We make surveillance and radio-relay equipment and sell it through dealers to police, event and rescue crews. They want a tethered hexacopter drone that keeps a payload up for hours and travels in a van.

1. Six rotors, 1,200 mm between opposite rotor axes.
2. Payload 5 kg, take-off mass 15 kg at most. Ready to fly with battery and tether equipment, but without payload, 7.9 kg.
3. Payloads bolt to a flat face by four M4 screws on a 60 mm square and hang up to 350 mm below it. They take 25 V, 10 A and Ethernet from a Y-coded M12 socket.
4. Our ground station sends 400 V DC, 6.5 A at most, up a tether with an S-coded M12 plug. A 4 mm quick link takes its pull: up to 100 N, at up to 45 degrees from upright.
5. If the tether fails, 10 minutes of flight at full payload on our own pack: 6S, 25.2 V full, 30 Ah, 2.6 kg, 90 x 210 x 66 mm, varying by 1 mm in width and 2 mm in length.
6. The ground station's emergency stop must take power from the motors, whichever source feeds them.
7. One person folds it without tools or unplugging anything. Folded, it stands in a case 750 x 450 mm and 600 mm high inside.
8. It works from -10 to +40 °C, in rain and in 10 m/s of wind.
9. It survives a 2 g landing at full take-off mass.
10. A dealer changes a propeller with one hand tool.
11. 300 a year. We work in plastics and light metal and assemble by hand. We can't laminate or cut carbon fibre.

## Design

**What the rotors must lift**

At 15 kg the craft weighs 147 N, so each rotor hovers at 24.5 N. The tether is the harder case. A pull of 100 N at 45 degrees adds 71 N down and 71 N sideways: √(218² + 71²) = 229 N, or 38 N a rotor. I want 46 N from each, 276 N in all.

Neighbouring rotors stand 600 mm apart. A 24 inch propeller sweeps 610 mm and would hit its neighbour. An 18 inch one fits, but needs about a fifth more power for the same lift. I take 22 inches: the tips run at 279 mm radius and pass with 42 mm between them.

A 300 rpm/V motor gives 0.032 N m an ampere and drives the propeller directly. With about 1 A to turn it unloaded, hover takes 0.6 N m and 20 A. Full thrust takes about 1.15 N m at 5,000 rpm, and 37 A. The motor is rated for 25 A steady and 48 A peak. The full tether pull needs about 30 A and 3.3 kW, more than the motors and the tether's 2.6 kW can give for hours.

**Getting 1,200 mm into the case**

Folded upward, arms of this length would stand almost a metre high. Folded level, the nose and tail arms of one side hinge on the same line, 266 mm apart, and each reaches about 475 mm past its hinge, so they would run into each other. Folded down, they use the height that the legs need anyway. With the tubes 506 mm above the ground and 436 mm from pin to rotor, a folded corner pod ends about 22 mm above the floor. The corner arms fold 92 degrees. The side arms stop at 76, against the leg fittings.

The hinge pin lies 9 mm below the tube's axis, so thrust closes the joint. Full thrust makes 46 N x 436 mm = 20 N m at the pin. The butting faces reach at most 24 mm above it, so they press with at least 830 N and the pin carries the same. In double shear a 3.96 mm pin sees about 35 MPa.

The lock only carries the arm's weight and landing shocks, but it must leave no play. A cross pin with 0.1 mm of play, 30 mm from the hinge, lets the rotor move 1.5 mm. I use a screwed sleeve that wedges on a 3 degree taper. Eight turns by hand draw it back 12 mm, clear of the joint. An O-ring keeps it from shaking loose, and polyurethane washers brake the unlocked arm.

**A frame round the battery**

One 3 mm plate of 7075 would see 46 N x 472 mm = 21.7 N m at the bracket's screws, over its 32 mm width: 21,700 / 48 mm³ = 450 MPa, close to yield before any hole. Two 1.5 mm plates 32 mm apart turn the same moment into a push and a pull of about 650 N. The pack passes through the upper plate and stands on the lower one, between foam-lined cradles. The upper plate is the one in compression. I estimate that it buckles at 1.7 times full thrust, which a load test must confirm.

We can't cut carbon fibre, so the tubes come cut, notched and drilled. The arm tube, 25 x 23 mm, has a section modulus of 435 mm³. At the socket's mouth it sees 46 N x 391 mm = 18 N m, or 41 MPa. The legs use the same tube. A 2 g landing puts 147 N on each skid, 151 mm outboard of the leg's clamp: 22 N m, or 51 MPa. Landing on the skids' ends, 165 mm fore or aft, adds 24 N m at right angles to that: √(22² + 24²) = 33 N m, or about 75 MPa.

A clamp that holds by friction alone could work loose and drop a leg on someone. So a 3 mm spring pin also goes through each joint: leg and upper socket, leg and tee, skid and tee. The upper pin's 3.1 mm holes lie fore and aft, and leave the leg 364 of its 435 mm³ against the 24 N m. That makes 22,000 / 435 = 51 MPa one way and 24,000 / 364 = 66 MPa the other: √(51² + 66²) = 83 MPa. At a hole's edge carbon can see five times the plain wall's stress, 5 x 24,000 / 435 = 276 MPa. Roll-wrapped tube should bear about 500, which a landing test must confirm. The skid's holes lie in its middle, near its neutral line, and see less.

**Tether and payload on one belly**

The tether's link goes round a bar in a 3 mm plate under the centre, so an upright pull does not tip the craft. Four posts carry that plate from the frame. Their screws come up through the belly panels, which lie under the plate, so the panels bear the pull at the screw heads. The hull takes hardly any of an upright pull, but shares a sideways one through the tail panel's rear screws. Taking the panels off also frees the plate. The payload sits 70 mm ahead of it. That costs trim: 5 kg x 9.81 x 0.07 m = 3.4 N m, or 1.7 N on each of the four corner rotors. Its M12 socket hangs from the frame and looks out of the hull's flank, so hull and panels come off with no wire on them.

**Power, heat and stopping**

Hover takes 6 x 0.6 N m x 382 rad/s = 1.4 kW at the shafts, about 1.7 kW from the bus at 80% efficiency. A bought 2.5 kW converter covers that and the payload's 250 W. Full thrust needs more, and the pack adds it through an ideal diode.

The power board has an XT60 for each arm and switches the motors' return through MOSFETs. The emergency stop closes a relay in the converter that shorts their gates, so tether and battery are cut together.

Each arm carries two 14 AWG wires and a signal lead inside its tube, laid in waves that give slack for folding. An 18 mm bore in the bracket passes the plug, and a slit rubber grip goes round the wires afterwards. The speed controller is screwed to the pod's lower half, which is its heat sink: 6.4 W at an estimated 4 K/W is 26 K. The converter's two fans should hold it to 27 K over the air at its rating. Rain leaves the motor's dish by two slots and the pod by a 5 mm drain.

**Making 300**

- Laser-cut 7075 suits the two flat plates. The hinge brackets and arm sockets are machined from 7075, the lock sleeves turned and the leg sockets milled from 6061.
- The hull has more than fifty slots, besides recesses and bosses. Moulding it in PC-ABS forms them in one pull, with draft on the walls and slots. Only the button and socket ports are drilled.
- The canopy is a plain shell, thermoformed in ASA.
- The pods come to 1,800 a year: a glass-filled nylon top and a die-cast A380 bottom. The motor's screws clamp metal sleeves, not nylon. The blades are moulded in the same nylon, in two hands.
- The tees that join legs and skids are investment-cast, then bored and slit. Cradles and small brackets are printed in PA12. The tray and tail panel are routed laminate.

**Assembly and service**

The lower plate collects cradles, posts, power board, converter, flight controller and brackets. Each arm is built aside round its harness, then pinned on. The upper plate closes the frame, the leg sockets go on, and everything but the battery is plugged in from below. Hull, panels, legs, battery, canopy and propellers follow. A propeller comes off by two M3 screws.

**Check against the brief**

1. Wheelbase: met, 1,200 mm.
2. Take-off mass: about 14.1 kg with payload against 15, but not shown until a whole craft is weighed, stop receiver included. Ready-to-fly mass: missed. I estimate 9.1 kg against 7.9. I see no cheap way to shed 1.2 kg, so I ask the buyer: will 9.1 kg do, with take-off still 0.9 kg under its limit?
3. Payload: fixing and height met. The face stands 423 mm above the ground, which leaves 73 mm under a 350 mm payload. Supply met on the tether, but missed on the pack, which gives about 22 V instead of 25: the socket needs a regulator.
4. Tether: supply met in a hover, about 2.1 of 2.6 kW. The 100 N pull is within thrust, but above the motors' steady rating and the tether's power. The buyer must say how long it lasts; for hours it needs larger motors and a larger supply. The frame plate above the posts and the laminate tail panel are to be tested. The angle is missed: at 45 degrees the tether hangs free only toward the tail. Forward it meets the payload, and sideways a skid from about 30 degrees, so the craft must keep its tail toward the pull. The flight controller must see to that by itself, which has to be worked out and flown, and costs the payload its free heading.
5. Reserve: met by calculation. 1.7 kW and the payload's 250 W at 22 V are 89 A, and 24 of the 30 Ah last 16 minutes. To be flown, also at -10 °C, for which the pack's maker must state its capacity. The pack's spread in size fits: the foam takes 89 to 92 x 208 to 215 mm.
6. Emergency stop: provided for both sources while the tether's cores are whole, to be tested. Missed with a broken tether, which cuts off the relay's signal too: then only a radio command to the flight controller can stop the motors. A separate radio receiver must short the same gates, keyed by a sender on the ground station's stop. Its place, its supply and its input on the power board have to be worked out; range and false trips are to be tested.
7. Folding: met in plan, about 660 x 383 mm. The height isn't settled: 598 mm has only 2 mm to spare for all tolerances, so the canopy's boss must come down.
8. Heat, cold, rain and wind: to be tested.
9. Landing: met by calculation for the legs' tubes, which see about 83 MPa, and up to 276 at the edges of the pins' holes, against about 500. The pinned tubes, cast fittings and clamps are to be tested.
10. Propeller: met, one hexagon key.
11. Volume and shop: met. All carbon tube is bought ready to fit.

Some weak spots remain. Four screws hold the canopy, and the pack must be unplugged under it for storage: it needs a disconnect within reach from outside. A released arm stops short of its end and needs a push. Nothing stops the rotors from turning while the folded craft is carried, so each needs a strap to its arm. Blade bushes and shims are loose parts when a propeller is taken apart.

Still open, and not yet modelled below:
- Stop receiver and heading control: no release without them.
- Mass, and how long the full tether pull lasts: the buyer's answers are needed before moulds are ordered.
- Payload regulator, pack disconnect, rotor straps and lower canopy boss: to be drawn before release.

design.py (build123d, millimetres) builds the pieces and their assembly, and ends with product, the parts list, where each made piece names the folder of its shop programs. Its other words: bodies: what moves as one, the first standing still; joins: how the copies of a body hold; joints: a tree, each at 0 in the pose drawn; stops: copies that meet at the end of a range; cables: drawn only; order: each copy with the way it comes from, and how far; show: about six seconds of the product at work; carries: the load of its use; yearly: how many are made in a year; spec: the ratings, loads, sizes and flows of such a product; drives: what moves each axis; tools: tool points with their payload; balances: it walks, flies, swims or balances. Part 1 of 4:

FILE: design.py
"""Tethered hexacopter, 1200 wheelbase: six arms that fold down behind screw sleeves. The nose points to -y."""
import functools
import math
from bisect import bisect
from itertools import accumulate

from build123d import *


# ---- Layout
ROTOR_RADIUS = 600
ARM_Z = 506  # the tubes' axes
ARM_TOE = 2.5  # the corner arms are turned toward the centre line by this
ARM_REACH = 436  # hinge pin to rotor axis
ROTOR_ANGLES = (92, 140, 15, 75, 124, 8)
TRACK = 505  # between the skids
SKID_Z = 14.5
LEG_SPLAY = 20.5
DRAFT = 1
M3_CLOSE, M3_CLEAR, M4_CLEAR = 3.2, 3.4, 4.5
PILOT = 2.4  # for 2.9 thread-forming screws

# ---- Hinge, measured from the arm's axis above the pin, x outward
BRACKET, BRACKET_BAR = 32, 40  # square; the bar's extra depth leaves the fold's stop under it
STOP_BACK, STOP_Z = -13, BRACKET / 2 - BRACKET_BAR
BRACKET_BACK, BRACKET_FRONT, BRACKET_TAIL = -17, 4.5, -48.5
FLANGE_T, FLANGE_ROOT_R, FLANGE_GAP, FLANGE_GAP_END = 4.5, 7.5, 12, -25  # the forked flanges under and over the plates
BRACKET_SCREWS = [(x, y) for x in (-29, -44) for y in (-11, 11)]
BRACKET_POCKETS = [(-12.6, 8.5, 10), (-6.2, 8.5, 10), (0.2, 8.5, 10), (-12.6, -1.8, 7), (-12.6, -10.4, 7), (-6.6, -6.1, 15.6)]  # x, z, height
POCKET_W, POCKET_DEPTH, POCKET_R = 4.6, 4, 1.6
PIN_DROP, PIN_D, PIN_PLAY = 9, 4, 0.04
PIN_HEAD_D, PIN_HEAD_T, PIN_TAIL = 7, 1.5, 2
CLIP_GROOVE_D, CLIP_GROOVE_W, CLIP_GAP = 3.2, 0.65, 0.4  # DIN 6799 3.2
BUTT = 16  # the faces that the rotor's thrust presses together
CONE_TIP_D, CONE_ANGLE = 30.4, 3  # the taper that the sleeve wedges on
LOCK_THREAD, LOCK_PITCH, LOCK_TURNS, LOCK_TURNS_OFF = 30, 1.5, 8, 13  # M30 x 1.5, greased
RELIEF_D, RELIEF_FROM, RELIEF_W = 27.7, 22, 2.5
CABLE_BORE = 18  # passes an XT60 plug
GRIP_D, GRIP_BORE, GRIP_L, GRIP_EARS, GRIP_EAR_T, GRIP_FLARE = 18.8, 7.4, 12, (24, 7), 2, 2.5  # rubber bush that the cable bore squeezes onto the wires
PLUG_SLOT = (20, 10)  # through the socket's lug and floor; passes an XT60 plug on edge
LINER_SQUEEZE, LINER_BORE, LINER_LIP, LINER_LIP_T = 0.4, 7.6, (22.4, 13), 2  # grommet in that slot, in which the wires slide as the arm folds
SLIT = 1  # grip and liner open here, and go round the finished harness
SLOT_W, SLOT_TOP, SLOT_R = 18.7, 10, 3.5
LEAD_IN_DEPTH, LEAD_IN_ANGLE, LEAD_IN_TO = 2.5, 30, -4  # takes the drag washers into the slot
LIP_CUT, LIP_Z = 1.5, -8  # lets the socket's lower edge swing past
FOLD = 92
SIDE_FOLD = 76  # the side arms come to lie on the legs
EYE_R, LUG_OUT, LUG_TOP, LUG_KNEE = 4.5, 8.5, 4, 8
SLOT_END = -(EYE_R + (STOP_Z + PIN_DROP) * math.cos(math.radians(FOLD))) / math.sin(math.radians(FOLD))  # runs on down the stop, whose lower end the lug meets
DRAG_WASHER = (9, 4.1, 1)  # squeezed 15% between lug and cheek: 350 N each, 1.5 N m together against the arm's 1.8, so that it sinks and stays folded
SOCKET_END, SOCKET_FLOOR, SOCKET_COLLAR = 45, 20, 32
KEY_D, KEY_L, KEY_Y, KEY_SUNK, KEY_NOTCH = 2, 6, 11.5, 0.5, (2.1, 3)  # a spring pin in the socket's floor clocks the tube by a notch
BOND_GAP = 0.1
RING_AT, RING_BORE, RING_CORD, RING_GROOVE_W = 19.5, 28, 1.5, 2  # O-ring that keeps the sleeve from shaking loose
SLEEVE_D, SLEEVE_FROM, SLEEVE_TO, SLEEVE_NOSE_D, SLEEVE_TAPER = 36, 5.5, 49, 31, 5
SLEEVE_LIP_AT, SLEEVE_LIP_BORE, SLEEVE_THREAD_FROM, SLEEVE_THREAD_TO = 46, 25.5, 25.5, 42
FLUTES, FLUTE_D, FLUTE_DEPTH, FLUTE_FROM = 8, 14, 0.6, 10
SLACK_WAVES, SLACK_PITCH, SLACK_SWING = 7, 26, 7  # the wires in the tube
TUBE_D, TUBE_WALL, ARM_TUBE_L = 25, 1, 368
EDGE = 0.5  # lead-ins and broken edges

# ---- Pod, measured from the rotor's axis at the height of the tube's axis, x outward
POD_WALL = 2
# The lower half is an aluminium die casting, and the speed controller's heat sink: all of its skin lies in the rotor's wash.
SHELL_WALL, SHELL_DRAFT, SHELL_CORE_DRAFT, SHELL_RIB_TIP, SHELL_FILLET = 1.5, 1.5, 2.5, 1, 0.8
DISH_R, DISH_UNDER, DISH_FLOOR, DISH_TOP, DISH_CHAMFER = 33.6, 14.5, 17.5, 23.5, 2
POD_HALF, POD_NOSE, POD_HAUNCH = 16, 29, 2.5
NECK_HALF, NECK_TOP, NECK_BOTTOM, NECK_FROM, NECK_ROUND = 15.5, 15, 15.5, -63, 9
RAMP_FROM, RAMP_ANGLE, RAMP_R, RAMP_HOLLOW = -52, 17, 11, (-46, -35.5)  # the neck rises into the drum
CHIN_FROM, CHIN_DEPTH, CHIN_ROUND = 9, 23.5, 12
CHIN_DRAIN_X, CHIN_DRAIN_D, CHIN_DRAIN_DEPTH = 22, 5, 6  # rain leaves the pod at its lowest point, from both sides of the lamp's rib
CLAMP_FROM, CLAMP_TO, CLAMP_GAP = -87, -54, 0.5  # the gap lets the screws draw both halves tight on the tube
CLAMP_BANDS, BAND_W, BAND_RISE = (-80, -66), 6, 0.8
CLAMP_SCREWS = [(x, y) for x in CLAMP_BANDS for y in (-15.8, 15.8)]
CLAMP_BOSS_H, BOSS_D = 10, 6.6
PEG_X, PEG_HOLE, PEG_PLAY, PEG_H = -73, 5, 0.05, 2  # a peg in each half enters the tube, and keeps the motor upright and on its arm
POD_SCREWS = [(x, y) for x in (-15, 15) for y in (-21.5, 21.5)]
POD_LUG_T, POD_ARCH_Z, RIB_T = 2.5, 9.5, 1.6
TUBE_STOP = SOCKET_FLOOR + ARM_TUBE_L - ARM_REACH
PHASE_X, PHASE_WINDOW = -22, (10, 22)  # passes the motor's plug
ESC_X, ESC_Z, ESC_SIZE = -9, -11, (50, 22, 9)
ESC_POWER_Y, ESC_SIGNAL_Y = -2.4, 7.9  # its sockets toward the tube
ESC_BASE, ESC_SCREW_PITCH, ESC_THREAD = (34, 14, 2), 20, 7  # its aluminium base is screwed to the shell on heat paste
ESC_SCREWS = [(ESC_X + side * ESC_SCREW_PITCH / 2, 0) for side in (-1, 1)]
SEAT_Z, SEAT_PLAY, SEAT_RIM = ESC_Z - ESC_BASE[2], 0.2, 1  # a rim round the seat brings its holes over the screws
LENS_HALF, LENS_UP, LENS_DOWN, LENS_PLAY = 12, 12, 18.5, 0.15
LENS_X, LENS_L, LENS_WALL, LENS_FLANGE, LENS_ROUND = 25.2, 13.3, 1.3, 1.3, 7
BOARD_T = 1.6
LAMP_BOARD, LAMP_BOARD_R, LAMP_BOARD_DROP = (26, 32), 9, 3
LAMP_RIB_GAP, LAMP_LEAD_Y, LAMP_LEAD_Z = 18, 3, 8.5

# ---- Motor and propeller, in the pod's measure
MOTOR_D, BELL_FROM, BELL_TOP, PROP_SEAT = 66, 24, 38, 39
MOTOR_BASE_D, MOTOR_BASE_T, MOTOR_PCD = 54, 5, 30
# The motor's screws clamp metal only: a plate under the dish, four sleeves through its floor, the base. The plate lifts the nylon at 0.1 MPa.
MOTOR_PLATE, MOTOR_PLATE_T, MOTOR_PLATE_R, MOTOR_PLATE_HOLE = 27, 1.5, 2.9, 16
MOTOR_SLEEVE_D, MOTOR_SLEEVE_L, MOTOR_SLEEVE_GRIP = 6, DISH_FLOOR - DISH_UNDER, 0.04  # knurled
BELL_CAP_T, BELL_SEAM = 2.5, 0.4  # the seam between the bell's cap and its magnet ring
STATOR_D, STACK_FROM, STACK_T, STATOR_TEETH, STATOR_BORE = 60, 25, 10, 24, 24
SHAFT_D, BEARING_D, BEARING_T, BEARING_ZS, BEARING_TUBE_TOP = 6, 15, 5, (19.5, 27.5), 32.5  # two 696
PROP_PILOT_D, HUB_PILOT, HUB_SCREWS = 4, 4.05, [(-7, 0), (7, 0)]
MOTOR_SCREWS = [(x * MOTOR_PCD / 2 / math.sqrt(2), y * MOTOR_PCD / 2 / math.sqrt(2)) for x in (-1, 1) for y in (-1, 1)]
BLADE_BOLT, HUB_L, HUB_W, HUB_T, CAP_T, M4_CLOSE = 22, 62, 20, 5, 1.5, 4.2
ROOT_R, ROOT_T, ROOT_L, ROOT_HOLE, ROOT_PLAY = 8.5, 4.5, 12, 6.2, 0.4
SHIM, SHIM_T, SHIM_PLAY = (12, 6), 0.5, 0.2  # DIN 988, each side of a root
DRAG_RING, DRAG_GROOVE_W, DRAG_GROOVE_DEPTH = (7, 2), 2.5, 1.4  # O-ring under them, squeezed by a fifth, that keeps a blade where it is put
PIVOT_D, PIVOT_L = 5.95, SHIM_PLAY + ROOT_T + 2 * SHIM_T  # the bush that a blade turns on and its bolt clamps
HUB_BOSS_L, HUB_H = 2 * (BLADE_BOLT - ROOT_R - ROOT_PLAY), HUB_T + PIVOT_L
BLADE_Z = PROP_SEAT + HUB_H - SHIM_T - ROOT_T / 2
BLADE_ROWS = [  # 22 x 8 inch: from the bolt; leading edge y, z; trailing edge y, z; thickness; land at the edges
    (10.5, 8.2, 0, -8.2, 0, 4.3, 3.6), (18, 9.5, 0.6, -14, -2.2, 4.3, 2.2), (30, 12.5, 1.6, -25, -6.2, 4.2, 1.2), (45, 15, 2.4, -29, -8.6, 4, 1),
    (65, 16, 2.8, -29.5, -8.4, 3.7, 0.9), (95, 15.5, 2.6, -27.5, -7, 3.2, 0.9), (130, 14, 2.2, -24, -5.4, 2.7, 0.9), (165, 12, 1.8, -20, -3.8, 2.2, 0.9),
    (200, 9.5, 1.3, -16, -2.5, 1.8, 0.9), (228, 6.5, 0.9, -12.5, -1.7, 1.5, 0.9), (247, 2.5, 0.4, -10, -1.2, 1.3, 0.9), (257, -3, -0.2, -8.5, -0.9, 1.1, 0.9)]
BLADE_CAMBER = 0.06  # of the chord
BLADE_SPACING = [0, 0.6, 1.7, 3.3, 5.2, 7.6, 10]  # of the points across a station
BLADE_FOLD, BLADE_STOW = 92, 90

# ---- Frame
PLATE_T = 1.5
LOWER_TOP, UPPER_Z = ARM_Z - BRACKET / 2, ARM_Z + BRACKET / 2
LOWER_Z, SEAM_Z = LOWER_TOP - PLATE_T, UPPER_Z + PLATE_T
LOWER_QUARTER = [(52, -145), (66, -125), (105.5, -104.5), (112, -52), (116.5, -31), (139.5, -17.5)]
PLATE_CORNER, PLATE_PLAY = 3, 0.5
WING_WINDOW, DECK_WINDOW, WING_AT, WINDOW_R = (34, 44), (28, 40), (74, 57), 9
BATTERY, BATTERY_R, BATTERY_PLAY = (90, 210, 66), 3, 3
STRAP_Y, STRAP_W, STRAP_T = 67, 20, 1.2
PAD_T, PAD_R, DAMPER = 3, 2, 10
BATTERY_PAD, BATTERY_PAD_T = (86, 22), 6
CRADLE_WALL, CRADLE_H, CRADLE_RETURN, CRADLE_BOSS_H, CRADLE_R = 2.2, 36, 24, 10, 3  # stops each end of the pack, and keeps it off the deck's edge
# The pack touches foam only, which it squeezes by a quarter: the bay takes packs from 89 x 208 to 92 x 215.
CHEEK_PAD, CHEEK_PAD_T, PAD_SQUEEZE, CRADLE_PAD_Z = (22, 22), 4, 0.25, 23
BAY = [size + 2 * thick * (1 - PAD_SQUEEZE) for size, thick in zip(BATTERY, (CHEEK_PAD_T, BATTERY_PAD_T))]
CRADLE_FROM, CRADLE_NOTCH = BATTERY[1] / 2 - CRADLE_RETURN, (7, 2.2)  # the notches clear the heads of the nose posts' screws
CRADLE_SCREWS = [(x, 116) for x in (-22, 22)]
AIR_WINDOW, AIR_WINDOW_Y = (46, 24), 42  # under the battery
NOSE_NOTCH, NOSE_LEAD_Y, NOSE_LEAD_PITCH = (42, 22), -139, 14.5  # the leads that rise before the flight controller
TAIL_NOTCH, TAIL_NOTCH_R = (56, 48), 12
LEAD_HOLE, LEAD_HOLES = 10, [(x, NOSE_LEAD_Y) for x in (0, NOSE_LEAD_PITCH)]  # receiver, radio
GROMMET_FLANGE = 2
POST_D, POST_THREAD, POST_X, POST_NEAR, POST_FAR = 6, 10, 33, 27, 112
ANCHOR_POSTS = [(x, y) for x in (-POST_X, POST_X) for y in (-POST_NEAR, POST_NEAR)]
NOSE_POSTS, TAIL_INSERTS = ([(x, y) for x in (-POST_X, POST_X)] for y in (-POST_FAR, POST_FAR))
SPACER_D, SPACER_BORE, SPIGOT_D, SPIGOT_L, SPIGOT_PLAY, M4_WASHER_T = 10, 5, 7, 1.3, 0.2, 0.8
ANCHOR, ANCHOR_T, ANCHOR_R, ANCHOR_PLAY = (76, 64), 3, 5, 0.5  # lies flush in the belly, on four posts
ANCHOR_BAR, ANCHOR_WINDOW, ANCHOR_WINDOW_R = 4.5, (26, 22), 6  # a 4 mm quick link goes round the bar, a fingertip through each window
MAST_Y, MAST_H, MAST_PITCH = -123, 30, 36  # the compass stands at the nose, 230 from the battery's tabs and leads
MAST_SCREWS = [(x, MAST_Y) for x in (-MAST_PITCH / 2, MAST_PITCH / 2)]
TRAY, TRAY_T, TRAY_Y, TRAY_DROP = (57, 54), 2.5, -103, 30
TRAY_SCREWS = [(x, y) for x in (-24, 24) for y in (-82, -124)]
POWER_BOARD, POWER_BOARD_T, POWER_BOARD_R, POWER_BOARD_GAP = (106, 47), 2, 3, 10
TONGUE_W, TONGUE_Y, TONGUE_ROOT_R = 56, -41.5, 1.5  # toward the nose, between the anchor's posts; it carries the second regulator
BOARD_SCREWS = [(x, y) for x in (-30, 30) for y in (-17, 17)]
POWER_BOARD_Z = LOWER_Z - POWER_BOARD_GAP - POWER_BOARD_T
SWITCH_X, SWITCH_Z, SWITCH_Y, SWITCH_HOLE = 30, 511, 157, 12.2  # main switch and arming button, on the frame, sunk behind the hull's tail
SWITCH_WALL, SWITCH_FOOT = (80, 3, 20), (26, 12, 9)
SWITCH_SCREWS = [(x, 148) for x in (-7, 7)]

# ---- Bought electrics
# The converter loses 130 W at its rating and 90 W in a hover. Both fans push the same way, 30 m3/h together, over 0.11 m2 of fin: 4.8 W/K, or 27 K.
CONVERTER, CONVERTER_Y, CONVERTER_FOOT, CONVERTER_CORNER = (98, 74, 50), 94, 4, 8
CONVERTER_BOLTS = [(side * x, y) for x, y in ((40, 85), (24, 123)) for side in (-1, 1)]
CONVERTER_Z = LOWER_Z - CONVERTER_FOOT - CONVERTER[2]  # its underside
CONVERTER_FRONT, CONVERTER_REAR = CONVERTER_Y - CONVERTER[1] / 2, CONVERTER_Y + CONVERTER[1] / 2
DUCT_SLOTS, DUCT_PITCH, DUCT_SLOT, DUCT_FLOOR, DUCT_H, PLENUM_WALL, PLENUM_L = 31, 2.4, 1.8, 3, 28, 2, 6
FAN, FAN_T, FAN_X, FAN_Z, FAN_SCREWS, GUARD_T = 40, 20, 29, 456, [(-16, -16), (16, 16)], 1.2
TETHER_INLET_Z, BATTERY_SOCKET_Y, BATTERY_SOCKET_PLAY = 475, 123, 1.5
OUTPUT_X, OUTPUT_Z, CONTROL_LEAD_Z = 4, 447, 480  # where its leads leave: between the fans, and over them
CONTROLLER, CONTROLLER_Y = (39, 54, 17), -100
CONTROLLER_Z = LOWER_Z - TRAY_DROP + PAD_T
RADIO, RADIO_AT = (24, 64, 10), (68, 57)
RECEIVER_D, RECEIVER_H, RECEIVER_EAR_T = 28, 14, 2
XT60 = (15.5, 8.2, 16, 8, 9)  # wide, thick, socket's length, plug's nose, plug's grip
XT30 = (10.2, 5.2, 14, 6, 7)
QS8 = (27.5, 13, 18, 11, 18)
GH = (7.6, 4.6, 7, 4, 4)
MR60 = (20, 8.2, 10, 8, 9)
PLUG_GRIP = 0.03
POLES = {XT60: 7.2, XT30: 5, QS8: 14, MR60: 6}  # their pitch; plus lies on a plug's flat side, minus on its chamfered one
POST_HOLES, POST_INSET = {XT60: 4.5, XT30: 1.8, QS8: 6}, 5  # for Amass XT60-F and XT30UPB-F, upright; the posts of the lying QS8 stand this far before its back
ARM_SOCKETS = [(43, 0), (43, 16), (-43, 16), (-43, 0), (-43, -16), (43, -16)]  # upright under the power board, arm by arm
PAYLOAD_OUTLET = (19.5, -16.5)  # upright too
MAIN_SOCKET, SIGNAL_X = (0, -5), 20  # mouths of the lying ones

# ---- Hull: the corners of its front right quarter at each height
HULL_WALL, HULL_FLOOR, HULL_BLEND = 2, 2.5, 5
BELLY_Z, CHINE_Z, KNUCKLE_Z, BAND_Z = 426, 431, 477, 505
SEAM_QUARTER = [(52, -162), (71, -129), (110, -108), (117, -52), (122, -33), (147, -20)]
KNUCKLE_QUARTER = [(49, -152), (69, -127), (108, -107), (114, -52), (119, -33), (140, -20)]
CHINE_QUARTER = [(44, -136), (57, -112), (66, -66), (67, -58), (70, -40), (70, -20)]
BELLY_QUARTER = [(40, -121), (44, -112), (44, -66), (44, -58), (44, -40), (44, -20)]
BAND_LEAN = 0.5
SCOOP_ROWS = [(428, -135.7), (495, -150), (506, -166)]  # the nose's recess: height, y of its back
SCOOP_HALF, SCOOP_FLARE = 30, 20
RECESS_BACK, RECESS_TOP, RECESS_W = -28, 483, 36  # under each hinge
NOTCH_PLAY = 0.6
GRILLE_FROM, GRILLE_TO, GRILLE_SLOT = (0.46, 0.38, 0.33, 0.29, 0.27), 0.95, 0.135  # shares of the facet under each corner arm
GRILLE_PITCH = 0.18
END_VENTS, END_VENT_PITCH, END_VENT_W, END_VENT_FROM, END_VENT_TO = 11, 6.8, 4, 123, (134, 137)
SIDE_VENTS, SIDE_VENT_W, SIDE_VENT_FROM = [(106, 56), (88, 59), (70, 63), (52, 65), (34, 67)], 9, 46  # y, outer end
DRAINS, DRAIN_W, DRAIN_TOP = [(63.5, -137.5, -31), (113.5, -58, -7)], 2.6, 487  # x, y, facing
LEG_PORT_FROM, LEG_PORT_TO, LEG_PORT_W = 68, 119, 33
HATCH, HATCH_Y = (44, 63), -73.5  # under the flight controller and its plugs
EXHAUST_HALF, EXHAUST_FROM, EXHAUST_TOP, CHEEK_X, CHEEK_T = 41, 132.5, 486, 43, 1.4  # the converter's tail looks out here, between two cheeks
BUTTON_PORT = 15
POST_PORT, NUT_PORT, INSERT_D, INSERT_L, INSERT_BOSS = 6.4, 9, 4, 4, (8, 6.5)  # posts and nuts pass through the floor, which no screw clamps
HULL_SCREWS = [(x, y) for x in (-103, 103) for y in (-70, 70)]
HULL_PILOT_DEPTH = 15
PANEL, PANEL_Y, PANEL_T, PANEL_R = (82, 106), 67, 3, 5
PANEL_HOLES, COUNTERSINK_D = [(x, y - PANEL_Y) for x, y in ANCHOR_POSTS + TAIL_INSERTS if y > 0], 6.8
PAYLOAD_Y, PAYLOAD_SQUARE, CLINCH_HOLE = -70, 60, 5.4  # four M4, ahead of the tether
PAYLOAD_NUTS = [(i * PAYLOAD_SQUARE / 2, PAYLOAD_Y + j * PAYLOAD_SQUARE / 2) for i in (-1, 1) for j in (-1, 1)]
# The payload's socket hangs on the frame and looks out of the hull's flank, clear of the payload: panel and hull come off with no wire on them.
PAYLOAD_SOCKET_AT, PAYLOAD_SOCKET_TILT, SOCKET_PORT = (-83.5, -69, 456), 45, 25  # the seat of its flange; the hull's port
M12_BODY, M12_HOLE, M12_FLANGE, M12_TAIL, M12_NUT = 16, 16.2, (20, 4), 15, (19, 3)  # M12 panel socket to IEC 61076-2, front mounting, M16 x 1.5
M12_COUPLING, M12_INSERT, M12_DEPTH = 12, 8.4, 9  # the plug screws into M12 x 1
HANGER_T, HANGER_WALL, HANGER_R = 3.5, 2.5, 14  # the bracket that it sits in: face, walls, room round the nut
HANGER_SCREWS = [(-62, -85), (-78, -85), (-96, -56)]
NOSE_POST_L = LOWER_Z - BELLY_Z
POST_L = NOSE_POST_L - ANCHOR_T

# ---- Canopy
CANOPY_WALL, CANOPY_Z, DECK_GAP = 1.6, SEAM_Z + 2, 13
DECK_T = 1.8  # the flat of the skirt is drawn less than the dome
DECK_Z = SEAM_Z + DECK_GAP + DECK_T
SKIRT_QUARTER = [(50, -140)] + SEAM_QUARTER[2:]
DOME_ROWS = [(CANOPY_Z, [SEAM_QUARTER[0], (84, -106), (96, -40)]), (542, [(50, -160), (82, -105), (94, -40)]), (567, [(38, -116), (62, -92), (72, -50)]), (571, [(28, -100), (48, -82), (56, -46)])]
BOSS_HALF = [(13, -138), (40, -94), (38, -56), (20, -42)]
BOSS_RAKE, BOSS_RAKE_Y = 8, -92  # its top rises toward the tail
BOSS_ROWS = [(544, -18), (553, -16), (559, -8), (567, -3.2), (585, 1), (591, 7), (593, 14)]  # height, inset
CANOPY_SCREWS = [(x, y) for x in (-105, 105) for y in (-44, 44)]
GASKET_W, GASKET_T, GASKET_R = 6, 3, 7  # the rim presses it down by a third

# ---- Legs, measured along the leg
LEG_FOOT, LEG_TUBE_L, LEG_GRIP = 12, 467, 48  # the tube starts this far above the skid's axis
LEG_L = (LOWER_Z - SKID_Z) / math.cos(math.radians(LEG_SPLAY))
LEG_SOCKET_AT = LEG_FOOT + LEG_TUBE_L - LEG_GRIP
LEG_SOCKET_H = LEG_L - LEG_SOCKET_AT
LEG_TOP_X = TRACK / 2 - (LOWER_Z - SKID_Z) * math.tan(math.radians(LEG_SPLAY))
LEG_SOCKET_D, LEG_SOCKET_CORE, LEG_HEAD_Z, LEG_HEAD, LEG_HEAD_X, LEG_HEAD_R = 30, 23, 60, (40, 44), -2, 5
LEG_RIB_W, LEG_RIB_TO, LEG_RIB_ROOT = 12, -22, 7.5
PINCH_SEAT_D = 6
LEG_PINCH, LEG_SLIT, SLIT_SAW_D, SLIT_SAW_AT = [(-17.5, 6), (-17.5, 18)], 1.5, 50, (-29, 20)
LEG_SCREWS, LEG_THREAD = [(x, y) for x in (-12, 12) for y in (-17, 17)], 10
SKID_D, SKID_L = 20, 350
# The tee is cast in aluminium. Its bolts put 68 MPa into the cheeks' roots; a 2 g landing on the skids' ends, 24 N m a tee, makes that 82, under half of yield.
TEE_L, TEE_H, TEE_WALL, TEE_SOCKET_WALL, TEE_FLARE, TEE_SLIT, TEE_CORE = 70, 35, 2, 2.5, 9, 1, 21
TEE_CHEEK, TEE_LUG_R, TEE_BLEND = 8, 4, 3  # the cheeks' faces from the middle of the slit
TEE_UPPER_BOLT, TEE_LOWER_BOLT = (17, 29), (17.5, 14)
TEE_WAIST, TEE_TOE, TEE_HOLLOW = (18.5, 23), (33, 7.5), 3.5  # under the lug the cheeks neck in, and sweep out into the sleeve
TEE_BOLTS = [(side * y, z) for y, z in (TEE_LOWER_BOLT, TEE_UPPER_BOLT) for side in (-1, 1)]  # tightened to 0.6 N m
TEE_PIN_D, TEE_PIN_L, TEE_PIN_Z, TEE_PIN_PLAY = 3, 30, 23, 0.1  # a spring pin through socket and leg keeps the skid on and in line
SKID_PIN_L, LEG_PIN_Z = 24, 12  # two more keep the skid in the tee and the leg in its upper socket, should a clamp work loose
SKID_CAP_BORE, SKID_CAP_DEPTH = 19.2, 36
SKID_CAP_PROFILE = [(12.8, 0), (13.2, 9), (14.5, 12), (14.3, 28), (12.6, 32), (11.8, 41)]  # radius, along

CORNER = (Align.CENTER, Align.CENTER, Align.MIN)
SLOPE = math.tan(math.radians(DRAFT))

# ---- Places
HEADINGS = [60 * k + toe * ARM_TOE for k, toe in enumerate((0, 1, -1, 0, 1, -1))]
ROTOR_AXES = [(ROTOR_RADIUS * math.cos(math.radians(60 * k)), ROTOR_RADIUS * math.sin(math.radians(60 * k)), ARM_Z) for k in range(6)]
PODS = [Location(at, (0, 0, heading)) for at, heading in zip(ROTOR_AXES, HEADINGS)]
HINGES = [pod * Location((-ARM_REACH, 0, 0)) for pod in PODS]
HINGES_IN_PLAN = [Location((0, 0, -ARM_Z)) * hinge for hinge in HINGES]
ROTORS = [Location(at, (0, 0, angle)) for at, angle in zip(ROTOR_AXES, ROTOR_ANGLES)]
BLADES = [[rotor * Rot(0, 0, turn) * Pos(BLADE_BOLT, 0, BLADE_Z) for turn in (0, 180)] for rotor in ROTORS]
SIDES = [Rot(0, 0, 0), Rot(0, 0, 180)]
LEGS = [side * Location((TRACK / 2, 0, SKID_Z), (0, -LEG_SPLAY, 0)) for side in SIDES]
PLATE_SCREWS = [tuple((hinge * Pos(x, y)).position)[:2] for hinge in HINGES for x, y in BRACKET_SCREWS]
LEG_BOLTS = [(side * (LEG_TOP_X + x), y) for side in (1, -1) for x, y in LEG_SCREWS]
SWITCH_SEATS = [Plane((x, SWITCH_Y, SWITCH_Z), x_dir=(1, 0, 0), z_dir=(0, 1, 0)).location for x in (SWITCH_X, -SWITCH_X)]  # main switch, arming button
BUTTON_PORTS = [seat * Pos(0, 0, -SEAM_QUARTER[0][1] - SWITCH_Y) for seat in SWITCH_SEATS]
PAYLOAD_SOCKET = Location(PAYLOAD_SOCKET_AT, (0, 180 + PAYLOAD_SOCKET_TILT, 0))  # z out of its mouth, x up the flank
HULL_PORTS = [*[(port, BUTTON_PORT) for port in BUTTON_PORTS], (PAYLOAD_SOCKET * Pos(0, 0, M12_FLANGE[1] + 1.5), SOCKET_PORT)]  # drilled


def both_ways(x, y):
    return [(i * x, j * y) for i in (-1, 1) for j in (-1, 1)]


def ring_of(quarter):
    """The whole outline, anticlockwise, from the corners of its front right quarter."""
    right = quarter + [(x, -y) for x, y in reversed(quarter)]
    return right + [(-x, -y) for x, y in right]


def inset(outline, by):
    """The outline with every side moved inward."""
    moved = []
    for before, corner, after in zip(outline[-1:] + outline, outline, outline[1:] + outline[:1]):
        one, two = (Vector(p[1] - q[1], q[0] - p[0]).normalized() for p, q in ((before, corner), (corner, after)))
        shift = (one + two) * (by / (1 + one.dot(two)))
        moved.append((corner[0] + shift.X, corner[1] + shift.Y))
    return moved


def blended(outline, z, blend):
    """The outline as a face at height z, each corner blended over that length."""
    corners = [Vector(x, y, z) for x, y in outline]
    ends = [[corner + (far - corner) * min(blend / (far - corner).length, 0.4) for far in (before, after)]
            for before, corner, after in zip(corners[-1:] + corners, corners, corners[1:] + corners[:1])]
    edges = []
    for corner, (start, end), (onward, _) in zip(corners, ends, ends[1:] + ends[:1]):
        edges += [Edge.make_bezier(start, corner, end), Edge.make_line(end, onward)]
    return Face(Wire(edges))


def eased(rows, blend, ease):
    """Sections for a smooth loft: flat between the rows (z, outline), rounded over ease at each of them."""
    rings = [[Vector(x, y, z) for x, y in outline] for z, outline in rows]
    runs = [0, *accumulate(sum((q - p).length for p, q in zip(a, b)) / len(a) for a, b in zip(rings, rings[1:]))]

    def ring_at(run):
        k = min(max(bisect(runs, run) - 1, 0), len(rings) - 2)
        return [p + (q - p) * ((run - runs[k]) / (runs[k + 1] - runs[k])) for p, q in zip(rings[k], rings[k + 1])]

    count, sections = math.ceil(runs[-1] / ease * 1.3), []
    for i in range(count + 1):
        near = [ring_at(runs[-1] * i / count + ease * share) for share in (-1, -0.5, 0, 0.5, 1)]
        ring = [sum(points, Vector()) / len(near) for points in zip(*near)]
        sections.append(blended([(p.X, p.Y) for p in ring], ring[0].Z, blend))
    return sections


def turned(profile, axis=Axis.Z):
    """A solid of revolution from (radius, along) points."""
    with BuildPart() as body:
        with BuildSketch(Plane.XZ):
            Polygon(*(profile if axis == Axis.Z else [(along, radius) for radius, along in profile]), align=None)
        revolve(axis=axis)
    return body.part


def drafted(outline, low, high, lean, blend=1.0):
    """A prism over the outline whose sides lean in by that many degrees on the way up."""
    with BuildPart() as prism:
        loft([blended(outline, low, blend), blended(inset(outline, (high - low) * math.tan(math.radians(lean))), high, blend)], ruled=True)
    return prism.part


def core_pin(mouth_d, end_d, mouth, end):
    """A moulded hole along z, which narrows from its mouth."""
    return turned([(0, mouth), (mouth_d / 2, mouth), (end_d / 2, end), (0, end)])


def box_outline(x0, x1, y0, y1):
    (x0, x1), (y0, y1) = sorted((x0, x1)), sorted((y0, y1))
    return [(x0, y0), (x1, y0), (x1, y1), (x0, y1)]


def mirrored_quarters(shape):
    return [shape, shape.mirror(Plane.YZ), shape.mirror(Plane.XZ), shape.rotate(Axis.Z, 180)]


# ---------------------------------------------------------------- Hull and canopy
@functools.cache
def hull_body(wall=0):
    """The hull's outer shape, or with a wall the room inside it."""
    seam = ring_of(SEAM_QUARTER)
    rows = [(BELLY_Z, HULL_FLOOR, ring_of(BELLY_QUARTER)), (CHINE_Z, 1.6, ring_of(CHINE_QUARTER)), (KNUCKLE_Z, 0.8, ring_of(KNUCKLE_QUARTER)),
            (BAND_Z, 0.2, inset(seam, BAND_LEAN)), (SEAM_Z, 1, seam)]
    with BuildPart() as scoop:
        half, mouth = SCOOP_HALF + wall / 2, SCOOP_HALF + SCOOP_FLARE + wall / 2
        plans = [(z + wall / 2, [(-mouth, back + wall - SCOOP_FLARE), (mouth, back + wall - SCOOP_FLARE), (half, back + wall), (-half, back + wall)]) for z, back in SCOOP_ROWS]
        loft(eased(plans, HULL_BLEND, 4))
    recess = drafted(box_outline(RECESS_BACK - 1.5 - wall, 10, -RECESS_W / 2 - 1.5 - wall, RECESS_W / 2 + 1.5 + wall), CHINE_Z + 10, RECESS_TOP + wall, 2, 4)
    with BuildPart() as body:
        loft([blended(inset(outline, wall), z + (rise if wall else 0), HULL_BLEND) for z, rise, outline in rows], ruled=True)
        add(scoop.part, mode=Mode.SUBTRACT)
        with Locations(*HINGES_IN_PLAN):
            add(recess, mode=Mode.SUBTRACT)
    return body.part


def hull_vents():
    """Everything that passes through the hull's underside."""
    low, half_draft, slots = BELLY_Z - 1, 0.6, []
    for k in range(END_VENTS):
        x = (k - END_VENTS // 2) * END_VENT_PITCH
        slots.append(drafted(box_outline(x - END_VENT_W / 2, x + END_VENT_W / 2, -END_VENT_FROM, -END_VENT_TO[k % 2]), low, CHINE_Z + 20, half_draft))
    for y, outer in SIDE_VENTS:
        slots += mirrored_quarters(drafted(box_outline(SIDE_VENT_FROM, outer, y - SIDE_VENT_W / 2, y + SIDE_VENT_W / 2), low, CHINE_Z + 8, DRAFT, 2))

    def on_facet(across, down):
        top, bottom = (Vector(quarter[1]) * (1 - across) + Vector(quarter[2]) * across for quarter in (KNUCKLE_QUARTER, CHINE_QUARTER))
        return tuple(top * (1 - down) + bottom * down)[:2]

    for k, start in enumerate(GRILLE_FROM):
        left, right = (0.5 + (k - 2) * GRILLE_PITCH + side * GRILLE_SLOT / 2 for side in (-1, 1))
        plan = [on_facet(left, start), on_facet(right, start), on_facet(right, GRILLE_TO), on_facet(left, GRILLE_TO)]
        slots += mirrored_quarters(drafted(inset(plan, -0.2), CHINE_Z, KNUCKLE_Z - 4, half_draft))
    for x, y, facing in DRAINS:
        slots += mirrored_quarters(Location((x, y), facing) * drafted(box_outline(-5, 5, -DRAIN_W / 2 - 0.3, DRAIN_W / 2 + 0.3), KNUCKLE_Z - 20, DRAIN_TOP, half_draft))
    for side in SIDES:
        slots.append(side * drafted(box_outline(LEG_PORT_FROM, LEG_PORT_TO, -LEG_PORT_W / 2 - 0.8, LEG_PORT_W / 2 + 0.8), low, KNUCKLE_Z - 3, DRAFT, 8))
    half_x, half_y = (size / 2 + ANCHOR_PLAY for size in ANCHOR)
    slots += [drafted(box_outline(-HATCH[0] / 2, HATCH[0] / 2, HATCH_Y - HATCH[1] / 2, HATCH_Y + HATCH[1] / 2), low, CHINE_Z, DRAFT, 8),
              drafted(box_outline(-half_x, half_x, -half_y, half_y), low, CHINE_Z, DRAFT, ANCHOR_R),
              drafted(box_outline(-EXHAUST_HALF, EXHAUST_HALF, EXHAUST_FROM, EXHAUST_FROM + 40), low, EXHAUST_TOP, half_draft, 3)]
    return slots + [Pos(x, y, low) * Cylinder(d / 2, INSERT_BOSS[1] + 2, align=CORNER, mode=Mode.PRIVATE)
                    for d, places in ((POST_PORT, NOSE_POSTS), (NUT_PORT, PAYLOAD_NUTS), (INSERT_D, TAIL_INSERTS)) for x, y in places]


def hull_notches():
    """The six openings in the rim that the hinge brackets pass through."""
    half = BRACKET / 2 + NOTCH_PLAY
    notch = drafted(box_outline(BRACKET_BACK - 8, BRACKET_BACK + 5, -half, half), LOWER_TOP - NOTCH_PLAY, SEAM_Z + 1, -0.6, 0.5)
    return [hinge * notch for hinge in HINGES_IN_PLAN]


def hull_bosses():
    """Screw bosses on the sloping sides, under the lower plate; the bosses of the tail panel's inserts; the cheeks that keep the exhaust from the fans."""
    low, hole = KNUCKLE_Z - 14, LOWER_Z - HULL_PILOT_DEPTH
    boss = turned([(0, low), (BOSS_D / 2 + 0.4, low), (BOSS_D / 2, LOWER_Z), (PILOT / 2 + 0.05, LOWER_Z), (PILOT / 2 - 0.08, hole), (0, hole)])
    insert_boss = core_pin(INSERT_BOSS[0] + 0.3, INSERT_BOSS[0], BELLY_Z, BELLY_Z + INSERT_BOSS[1])
    lean = (EXHAUST_TOP - CHINE_Z) * math.tan(math.radians(0.6))
    cheek = drafted(box_outline(CHEEK_X - CHEEK_T / 2 - lean, CHEEK_X + CHEEK_T / 2 + lean, EXHAUST_FROM - lean, EXHAUST_FROM + 30), CHINE_Z, EXHAUST_TOP, 0.6, 0.4)
    return [*[Pos(x, y) * boss for x, y in HULL_SCREWS], *[Pos(x, y) * insert_boss for x, y in TAIL_INSERTS], cheek, cheek.mirror(Plane.YZ)]


@functools.cache
def hull_room():
    """The hull's inside, as the core forms it."""
    with BuildPart() as room:
        add(hull_body(HULL_WALL))
        add(hull_bosses(), mode=Mode.SUBTRACT)
    return room.part


def make_hull():
    vents, notches = hull_vents(), hull_notches()
    with BuildPart() as hull:
        add(hull_body())
        add(hull_room(), mode=Mode.SUBTRACT)
        add(vents + notches, mode=Mode.SUBTRACT)
        for port, d in HULL_PORTS:
            with Locations(port):
                Cylinder(d / 2, 10, mode=Mode.SUBTRACT)
    return hull.part


@functools.cache
def canopy_body(wall=0):
    """Skirt, dome and antenna boss, running on below the rim; with a wall, the room under them."""
    def rows(levels, shares):
        return [(z - wall * down, inset(outline, wall * inward)) for (z, outline), (inward, down) in zip(levels, shares)]

    skirt, dome = ring_of(SKIRT_QUARTER), [(z, ring_of(quarter)) for z, quarter in DOME_ROWS]
    boss = BOSS_HALF + [(-x, y) for x, y in reversed(BOSS_HALF)]
    skirt_rows = rows([(CANOPY_Z - 6, inset(skirt, -0.5)), (DECK_Z - 1.2, inset(skirt, 0.8)), (DECK_Z, inset(skirt, 6))], [(1, 0), (0.7, 0.55), (0.4, DECK_T / CANOPY_WALL)])
    dome_rows = rows([(CANOPY_Z - 7, inset(dome[0][1], -0.8)), *dome[1:]], [(1, 0), (0.7, 0.6), (0.5, 0.9), (0.2, 1)])
    boss_rows = rows([(z, inset(boss, by)) for z, by in BOSS_ROWS], [(1, 0.2), (0.8, 0.6), (0.75, 0.7), (0.95, 0.4), (0.9, 0.6), (0.4, 0.9), (0.2, 1)])
    with BuildPart() as body:
        loft(eased(dome_rows, HULL_BLEND + 2, 3))
        loft(eased(skirt_rows, HULL_BLEND, 2))
        loft([section.rotate(Axis((0, BOSS_RAKE_Y, section.center().Z), (1, 0, 0)), BOSS_RAKE) for section in eased(boss_rows, 14, 4)])
    return body.part


def make_canopy():
    with BuildPart() as canopy:
        add(canopy_body())
        split(bisect_by=Plane.XY.offset(CANOPY_Z))
        add(canopy_body(CANOPY_WALL), mode=Mode.SUBTRACT)
        with Locations(*[(x, y, DECK_Z) for x, y in CANOPY_SCREWS]):
            Cylinder(M3_CLEAR / 2, 8, mode=Mode.SUBTRACT)
    return canopy.part


GASKET_OUTLINE, GASKET_WINDOW = (inset(ring_of(SEAM_QUARTER), by) for by in (0.3, GASKET_W))


def make_canopy_gasket():
    with BuildPart() as gasket:
        with BuildSketch() as ring:
            Polygon(*GASKET_OUTLINE, align=None)
            Polygon(*GASKET_WINDOW, align=None, mode=Mode.SUBTRACT)
            fillet(ring.vertices(), GASKET_R)
        extrude(amount=GASKET_T)
    return gasket.part


def make_belly_panel():
    with BuildPart() as panel:
        with BuildSketch():
            RectangleRounded(*PANEL, PANEL_R)
        extrude(amount=-PANEL_T)
        with Locations(*PANEL_HOLES):
            CounterSinkHole(M3_CLEAR / 2, COUNTERSINK_D / 2, counter_sink_angle=90)
    return panel.part


PANEL_SEATS = [side * Pos(0, PANEL_Y, BELLY_Z) * Rot(0, 180, 0) * Pos(0, 0, PANEL_T) for side in SIDES]  # tail, nose
PANEL_NUTS = [(x, -y - PANEL_Y) for x, y in PAYLOAD_NUTS]


def payload_panel_blank():
    with BuildPart() as blank:
        with BuildSketch():
            RectangleRounded(*PANEL, PANEL_R)
        extrude(amount=-PANEL_T)
    return blank.part


def make_payload_panel():
    """The nose's belly panel: the payload lies flat on it, bolted to its four clinch nuts."""
    with BuildPart() as panel:
        add(payload_panel_blank())
        with Locations(*PANEL_HOLES):
            CounterSinkHole(M3_CLEAR / 2, COUNTERSINK_D / 2, counter_sink_angle=90)
        with Locations(*PANEL_NUTS):
            Hole(CLINCH_HOLE / 2)
    return panel.part


# ---------------------------------------------------------------- Frame
CRADLE_BOLTS = [(side * x, side * y) for side in (1, -1) for x, y in CRADLE_SCREWS]
LOWER_HOLES = {M3_CLOSE: PLATE_SCREWS + HULL_SCREWS + CRADLE_BOLTS + HANGER_SCREWS, M3_CLEAR: ANCHOR_POSTS + NOSE_POSTS + TRAY_SCREWS + BOARD_SCREWS + CONVERTER_BOLTS, SPIGOT_D + SPIGOT_PLAY: LEG_BOLTS}
UPPER_HOLES = {M3_CLOSE: PLATE_SCREWS + MAST_SCREWS + SWITCH_SCREWS, M3_CLEAR: CANOPY_SCREWS, M4_CLEAR: LEG_BOLTS, 7: HULL_SCREWS}  # 7 lets a driver through
TRAY_HOLES = {M3_CLEAR: [(x, y - TRAY_Y) for x, y in TRAY_SCREWS]}


def drilled_plate(outline, holes, thick=PLATE_T):
    with BuildPart() as plate:
        extrude(outline, amount=thick, dir=(0, 0, 1))
        for d, places in holes.items():
            with Locations(*places):
                Hole(d / 2)
    return plate.part


def make_lower_plate():
    with BuildSketch() as outline:
        Polygon(*ring_of(LOWER_QUARTER), align=None)
        fillet(outline.vertices(), PLATE_CORNER)
        with Locations(*both_ways(*WING_AT)):
            RectangleRounded(*WING_WINDOW, WINDOW_R, mode=Mode.SUBTRACT)  # the arms' wires
        with Locations(*both_ways(BATTERY[0] / 2 + 1.5, STRAP_Y)):
            SlotOverall(STRAP_W + 6, 4, rotation=90, mode=Mode.SUBTRACT)
        with Locations((0, LOWER_QUARTER[0][1])):
            RectangleRounded(*NOSE_NOTCH, 4, mode=Mode.SUBTRACT)
        with Locations((0, -AIR_WINDOW_Y), (0, AIR_WINDOW_Y)):
            RectangleRounded(*AIR_WINDOW, 6, mode=Mode.SUBTRACT)
        with Locations((0, BATTERY_SOCKET_Y)):
            RectangleRounded(*(size + 2 * BATTERY_SOCKET_PLAY for size in QS8[:2]), 2, mode=Mode.SUBTRACT)
    return drilled_plate(outline.sketch, LOWER_HOLES)


def make_upper_plate():
    with BuildSketch() as outline:
        Polygon(*inset(ring_of(SEAM_QUARTER), HULL_WALL + PLATE_PLAY), align=None)
        fillet(outline.vertices(), 2 * PLATE_CORNER)
        with Locations(*[hinge * Pos(BRACKET_BACK - 4, 0) for hinge in HINGES_IN_PLAN]):
            RectangleRounded(8, BRACKET, 1)  # tabs close the hull's notches
        RectangleRounded(BATTERY[0] + 2 * BATTERY_PLAY, BATTERY[1] + 2 * BATTERY_PLAY, 6, mode=Mode.SUBTRACT)
        cradle_w, cradle_l = (size + 2 * (CRADLE_WALL + PLATE_PLAY) for size in BAY)
        with Locations(*[(0, side * (cradle_l / 2 + CRADLE_FROM - PLATE_CORNER) / 2) for side in (-1, 1)]):
            RectangleRounded(cradle_w, cradle_l / 2 - CRADLE_FROM + PLATE_CORNER, CRADLE_R + CRADLE_WALL, mode=Mode.SUBTRACT)
        with Locations((0, BATTERY[1] / 2 + BATTERY_PLAY)):
            RectangleRounded(*TAIL_NOTCH, TAIL_NOTCH_R, mode=Mode.SUBTRACT)  # a hand reaches the battery's plug
        with Locations(*LEAD_HOLES):
            Circle(LEAD_HOLE / 2, mode=Mode.SUBTRACT)
        with Locations(*both_ways(*WING_AT)):
            RectangleRounded(*DECK_WINDOW, WINDOW_R, mode=Mode.SUBTRACT)
    return drilled_plate(outline.sketch, UPPER_HOLES)


def make_controller_tray():
    with BuildSketch() as outline:
        RectangleRounded(*TRAY, 4)
        RectangleRounded(14, 36, 5, mode=Mode.SUBTRACT)
    return drilled_plate(outline.sketch, TRAY_HOLES, TRAY_T)


def chamfered_rod(d, length):
    return turned([(0, 0), (d / 2 - EDGE, 0), (d / 2, EDGE), (d / 2, length - EDGE), (d / 2 - EDGE, length), (0, length)])


def tapped_post(length):
    with BuildPart() as post:
        add(chamfered_rod(POST_D, length))
        with Locations(Plane.XY.offset(length), Plane.XY.rotated((180, 0, 0))):
            Hole(3 / 2, POST_THREAD)  # M3
    return post.part


def make_belly_post():
    return tapped_post(POST_L)


def make_nose_post():
    return tapped_post(NOSE_POST_L)


def make_canopy_spacer():
    with BuildPart() as spacer:
        Cylinder(POST_D / 2, DECK_GAP, align=CORNER)
        Hole(3 / 2)  # M3
    return spacer.part


SPIGOT_PROFILE = [(SPIGOT_D / 2 - 0.3, -SPIGOT_L), (SPIGOT_D / 2, 0.3 - SPIGOT_L), (SPIGOT_D / 2, 0), (SPACER_D / 2, 0)]


def make_frame_spacer():
    """Its spigot stands in the lower plate."""
    with BuildPart() as spacer:
        add(turned([(0, -SPIGOT_L), *SPIGOT_PROFILE, (SPACER_D / 2, BRACKET - EDGE), (SPACER_D / 2 - EDGE, BRACKET), (0, BRACKET)]))
        Hole(SPACER_BORE / 2)
    return spacer.part


def make_tether_anchor():
    """The tether's link hangs on the bar between its windows, under the middle of the craft."""
    with BuildSketch() as outline:
        RectangleRounded(*ANCHOR, ANCHOR_R)
        with GridLocations(ANCHOR_WINDOW[0] + ANCHOR_BAR, 0, 2, 1):
            RectangleRounded(*ANCHOR_WINDOW, ANCHOR_WINDOW_R, mode=Mode.SUBTRACT)
    return drilled_plate(outline.sketch, {M3_CLEAR: ANCHOR_POSTS}, ANCHOR_T)


def make_battery_cradle():
    """Wraps one end of the pack, with foam between; its foot is screwed to the lower plate, and the deck's edge backs its top."""
    with BuildPart() as cradle:
        with BuildSketch():
            RectangleRounded(*(size + 2 * CRADLE_WALL for size in BAY), CRADLE_R + CRADLE_WALL)
            RectangleRounded(*BAY, CRADLE_R, mode=Mode.SUBTRACT)
        extrude(amount=CRADLE_H)
        chamfer(cradle.edges().group_by(Axis.Z)[-1], 0.7)
        split(bisect_by=Plane((0, CRADLE_FROM, 0), z_dir=(0, 1, 0)))
        with BuildSketch():
            with Locations(*CRADLE_SCREWS):
                Circle(BOSS_D / 2)
                Rectangle(BOSS_D, CRADLE_SCREWS[0][1] - BAY[1] / 2 - CRADLE_WALL / 2, align=(Align.CENTER, Align.MAX))
                Circle(PILOT / 2, mode=Mode.SUBTRACT)
        extrude(amount=CRADLE_BOSS_H)
        with Locations((-POST_X, POST_FAR), (POST_X, POST_FAR)):
            Box(CRADLE_NOTCH[0], *CRADLE_NOTCH, align=CORNER, mode=Mode.SUBTRACT)
    return cradle.part


def make_switch_bracket():
    """Hangs under the deck's tail, so that the hull comes off with no wire on it."""
    hanging = (Align.CENTER, Align.MAX, Align.MAX)
    with BuildPart() as bracket:
        with Locations((0, SWITCH_Y, UPPER_Z)):
            Box(*SWITCH_WALL, align=hanging)
        fillet(bracket.edges().filter_by(Axis.Y).group_by(Axis.Z)[0], 6)
        with Locations((0, SWITCH_Y - SWITCH_WALL[1], UPPER_Z)):
            Box(*SWITCH_FOOT, align=hanging)
        with Locations(*SWITCH_SEATS):
            Hole(SWITCH_HOLE / 2, SWITCH_WALL[1])
        with Locations(*[(x, y, UPPER_Z) for x, y in SWITCH_SCREWS]):
            Hole(PILOT / 2, SWITCH_FOOT[2])
    return bracket.part

def make_socket_hanger():
    """Hangs under the lower plate: a slanting face for the payload's socket, in the corner of two walls."""
    x, y, z = PAYLOAD_SOCKET_AT
    back, side, inner, front = HANGER_SCREWS[2][0], y - HANGER_R, HANGER_SCREWS[0][0], HANGER_SCREWS[2][1]
    with BuildPart() as hanger:
        with BuildSketch(Plane.XZ.offset(-side)):
            Polygon((back, LOWER_Z), (back, z), (x, z), (inner, LOWER_Z - CRADLE_BOSS_H), (inner, LOWER_Z), align=None)
        extrude(amount=HANGER_WALL)
        with Locations((back, side - HANGER_WALL, z)):
            Box(HANGER_WALL, front - side + HANGER_WALL, LOWER_Z - z, align=Align.MIN)
        split(bisect_by=Plane(PAYLOAD_SOCKET), keep=Keep.BOTTOM)
        with BuildSketch(Plane(PAYLOAD_SOCKET)):
            Circle(HANGER_R - 1)
            Polygon(*box_outline(0, (x - back) / math.cos(math.radians(PAYLOAD_SOCKET_TILT)), -HANGER_R - HANGER_WALL, front - y), align=None)
            Circle(M12_HOLE / 2, mode=Mode.SUBTRACT)
        extrude(amount=-HANGER_T)
        with BuildSketch(Plane.XY.offset(LOWER_Z)):
            with Locations(*HANGER_SCREWS):
                Circle(BOSS_D / 2)
        extrude(amount=-CRADLE_BOSS_H)
        with Locations(*[(x, y, LOWER_Z) for x, y in HANGER_SCREWS]):
            Hole(PILOT / 2, CRADLE_BOSS_H - 1)
    return hanger.part


def foam_pad(length, width, thick):
    with BuildPart() as pad:
        with BuildSketch():
            RectangleRounded(length, width, PAD_R)
        extrude(amount=thick)
    return pad.part


def make_battery_pad():
    return foam_pad(*BATTERY_PAD, BATTERY_PAD_T)


def make_cheek_pad():
    return foam_pad(*CHEEK_PAD, CHEEK_PAD_T)


def make_damper_pad():
    return foam_pad(DAMPER, DAMPER, PAD_T)


# ---------------------------------------------------------------- Hinge
def cone_at(x):
    """The taper's radius there, and that place."""
    return CONE_TIP_D / 2 + (BUTT - x) * math.tan(math.radians(CONE_ANGLE)), x


STUB_PROFILE = [cone_at(BRACKET_FRONT), cone_at(BUTT - EDGE), (CONE_TIP_D / 2 - EDGE, BUTT)]


LEAD_IN_TIP = LEAD_IN_DEPTH + 1
LEAD_IN_Y = SLOT_W / 2 - math.tan(math.radians(LEAD_IN_ANGLE))  # the line of the chamfer's tip, 1 deeper than the chamfer


def slot_lead_in():
    """A vee along the lower end of the slot's edge, which ends in a cone."""
    half = LEAD_IN_TIP * math.tan(math.radians(LEAD_IN_ANGLE))
    with BuildPart() as vee:
        add(turned([(0, BUTT - LEAD_IN_TIP), (half, BUTT), (0, BUTT)], Axis.X))
        with BuildSketch():
            Polygon((BUTT - LEAD_IN_TIP, 0), (BUTT, -half), (BUTT, half), align=None)
        extrude(amount=-BRACKET / 2)
    return vee.part


def make_hinge_bracket():
    lead_in = slot_lead_in()
    with BuildPart() as bracket:
        with BuildSketch(Plane.YZ.offset(BRACKET_TAIL)):
            Rectangle(BRACKET, BRACKET)
        extrude(amount=BRACKET_FRONT - BRACKET_TAIL)
        with Locations((STOP_BACK, 0, STOP_Z)):
            Box(SLOT_END - STOP_BACK, BRACKET, BRACKET_BAR - BRACKET, align=(Align.MIN, Align.CENTER, Align.MIN))
        add(turned([(0, BRACKET_FRONT), *STUB_PROFILE, (0, BUTT)], Axis.X))
        with BuildSketch(Plane.YZ.offset(BUTT)):
            Circle(CABLE_BORE / 2)
        extrude(amount=BRACKET_BACK - BUTT - 3, mode=Mode.SUBTRACT)
        with BuildSketch(Plane.YZ.offset(BUTT)):  # the socket's lug swings in this slot
            with Locations((0, SLOT_TOP - BRACKET / 2)):
                RectangleRounded(SLOT_W, BRACKET, SLOT_R)
        extrude(amount=SLOT_END - BUTT, mode=Mode.SUBTRACT)
        with Locations((BUTT, 0, LIP_Z - BRACKET / 2)):
            Box(2 * LIP_CUT, BRACKET, BRACKET, mode=Mode.SUBTRACT)
        with Locations(*[(0, side * LEAD_IN_Y, LEAD_IN_TO) for side in (-1, 1)]):
            add(lead_in, mode=Mode.SUBTRACT)
        with BuildSketch(Plane.XZ):  # the room between the flanges
            with Locations((BRACKET_BACK - 20, 0)):
                RectangleRounded(40, BRACKET - 2 * FLANGE_T, FLANGE_ROOT_R)
        extrude(amount=BRACKET, both=True, mode=Mode.SUBTRACT)
        with BuildSketch():
            with Locations((FLANGE_GAP_END - 20, 0)):
                SlotOverall(40, FLANGE_GAP)
            with Locations(*BRACKET_SCREWS):
                Circle(3 / 2)  # M3
        extrude(amount=BRACKET, both=True, mode=Mode.SUBTRACT)
        with BuildSketch(Plane.XZ.offset(BRACKET / 2), Plane.XZ.offset(POCKET_DEPTH - BRACKET / 2)):
            for x, z, height in BRACKET_POCKETS:
                with Locations((x, z)):
                    RectangleRounded(POCKET_W, height, POCKET_R)
        extrude(amount=-POCKET_DEPTH, mode=Mode.SUBTRACT)
        with Locations(Plane((0, 0, -PIN_DROP), z_dir=(0, 1, 0))):
            Cylinder(PIN_D / 2, BRACKET, mode=Mode.SUBTRACT)
    return bracket.part


def make_cable_grip():
    """Its ears lie behind the bracket's web and take the pull on the wires, which bend out of its flared mouth."""
    bore = turned([(0, -GRIP_EAR_T), (GRIP_BORE / 2, -GRIP_EAR_T), (GRIP_BORE / 2, GRIP_L - 2 * GRIP_FLARE), (GRIP_BORE / 2 + GRIP_FLARE, GRIP_L), (0, GRIP_L)])
    with BuildPart() as grip:
        add(turned([(0, -GRIP_EAR_T), (GRIP_D / 2, -GRIP_EAR_T), (GRIP_D / 2, GRIP_L - 1), (GRIP_D / 2 - 0.6, GRIP_L), (0, GRIP_L)]))
        with BuildSketch():
            SlotOverall(*GRIP_EARS, rotation=90)
        extrude(amount=-GRIP_EAR_T)
        add(bore, mode=Mode.SUBTRACT)
        Box(GRIP_D, SLIT, 2 * GRIP_L, align=(Align.MAX, Align.CENTER, Align.CENTER), mode=Mode.SUBTRACT)
    return grip.part


LINER_L = SOCKET_FLOOR - BUTT


def make_socket_liner():
    """Its lip lies behind the socket's floor."""
    with BuildPart() as liner:
        with BuildSketch():
            SlotOverall(*(size + LINER_SQUEEZE for size in PLUG_SLOT))
        extrude(amount=LINER_L)
        with BuildSketch(Plane.XY.offset(LINER_L)):
            SlotOverall(*LINER_LIP)
        extrude(amount=LINER_LIP_T)
        Hole(LINER_BORE / 2)
        Box(LINER_LIP[0], SLIT, 4 * LINER_L, align=(Align.MAX, Align.CENTER, Align.CENTER), mode=Mode.SUBTRACT)
    return liner.part


LUG_SLOPE = math.atan2(LUG_TOP + PIN_DROP, LUG_KNEE) + math.acos(EYE_R / math.hypot(LUG_TOP + PIN_DROP, LUG_KNEE))  # where the slope touches the eye


def lug_outline():
    """A socket's lug from the side: an eye round the pin that widens toward the cup."""
    with BuildSketch() as lug:
        with Locations((0, -PIN_DROP)):
            Circle(EYE_R)
        Polygon((0, -PIN_DROP - EYE_R), (BUTT, -PIN_DROP - EYE_R), (BUTT, LUG_TOP), (LUG_KNEE, LUG_TOP), (EYE_R * math.cos(LUG_SLOPE), EYE_R * math.sin(LUG_SLOPE) - PIN_DROP), align=None)
    return lug.sketch


RING_GROOVE_D = RING_BORE - 0.1
SOCKET_PROFILE = [(SOCKET_COLLAR / 2, -EYE_R), (SOCKET_COLLAR / 2, EYE_R - 1), (LOCK_THREAD / 2, EYE_R), (LOCK_THREAD / 2, SOCKET_END - 1), (LOCK_THREAD / 2 - 1, SOCKET_END)]
SOCKET_GROOVES = [(RING_GROOVE_D, RING_AT - RING_GROOVE_W / 2, RING_GROOVE_W), (RELIEF_D, RELIEF_FROM, RELIEF_W)]  # diameter, start, width
SOCKET_BORE = TUBE_D + 2 * BOND_GAP
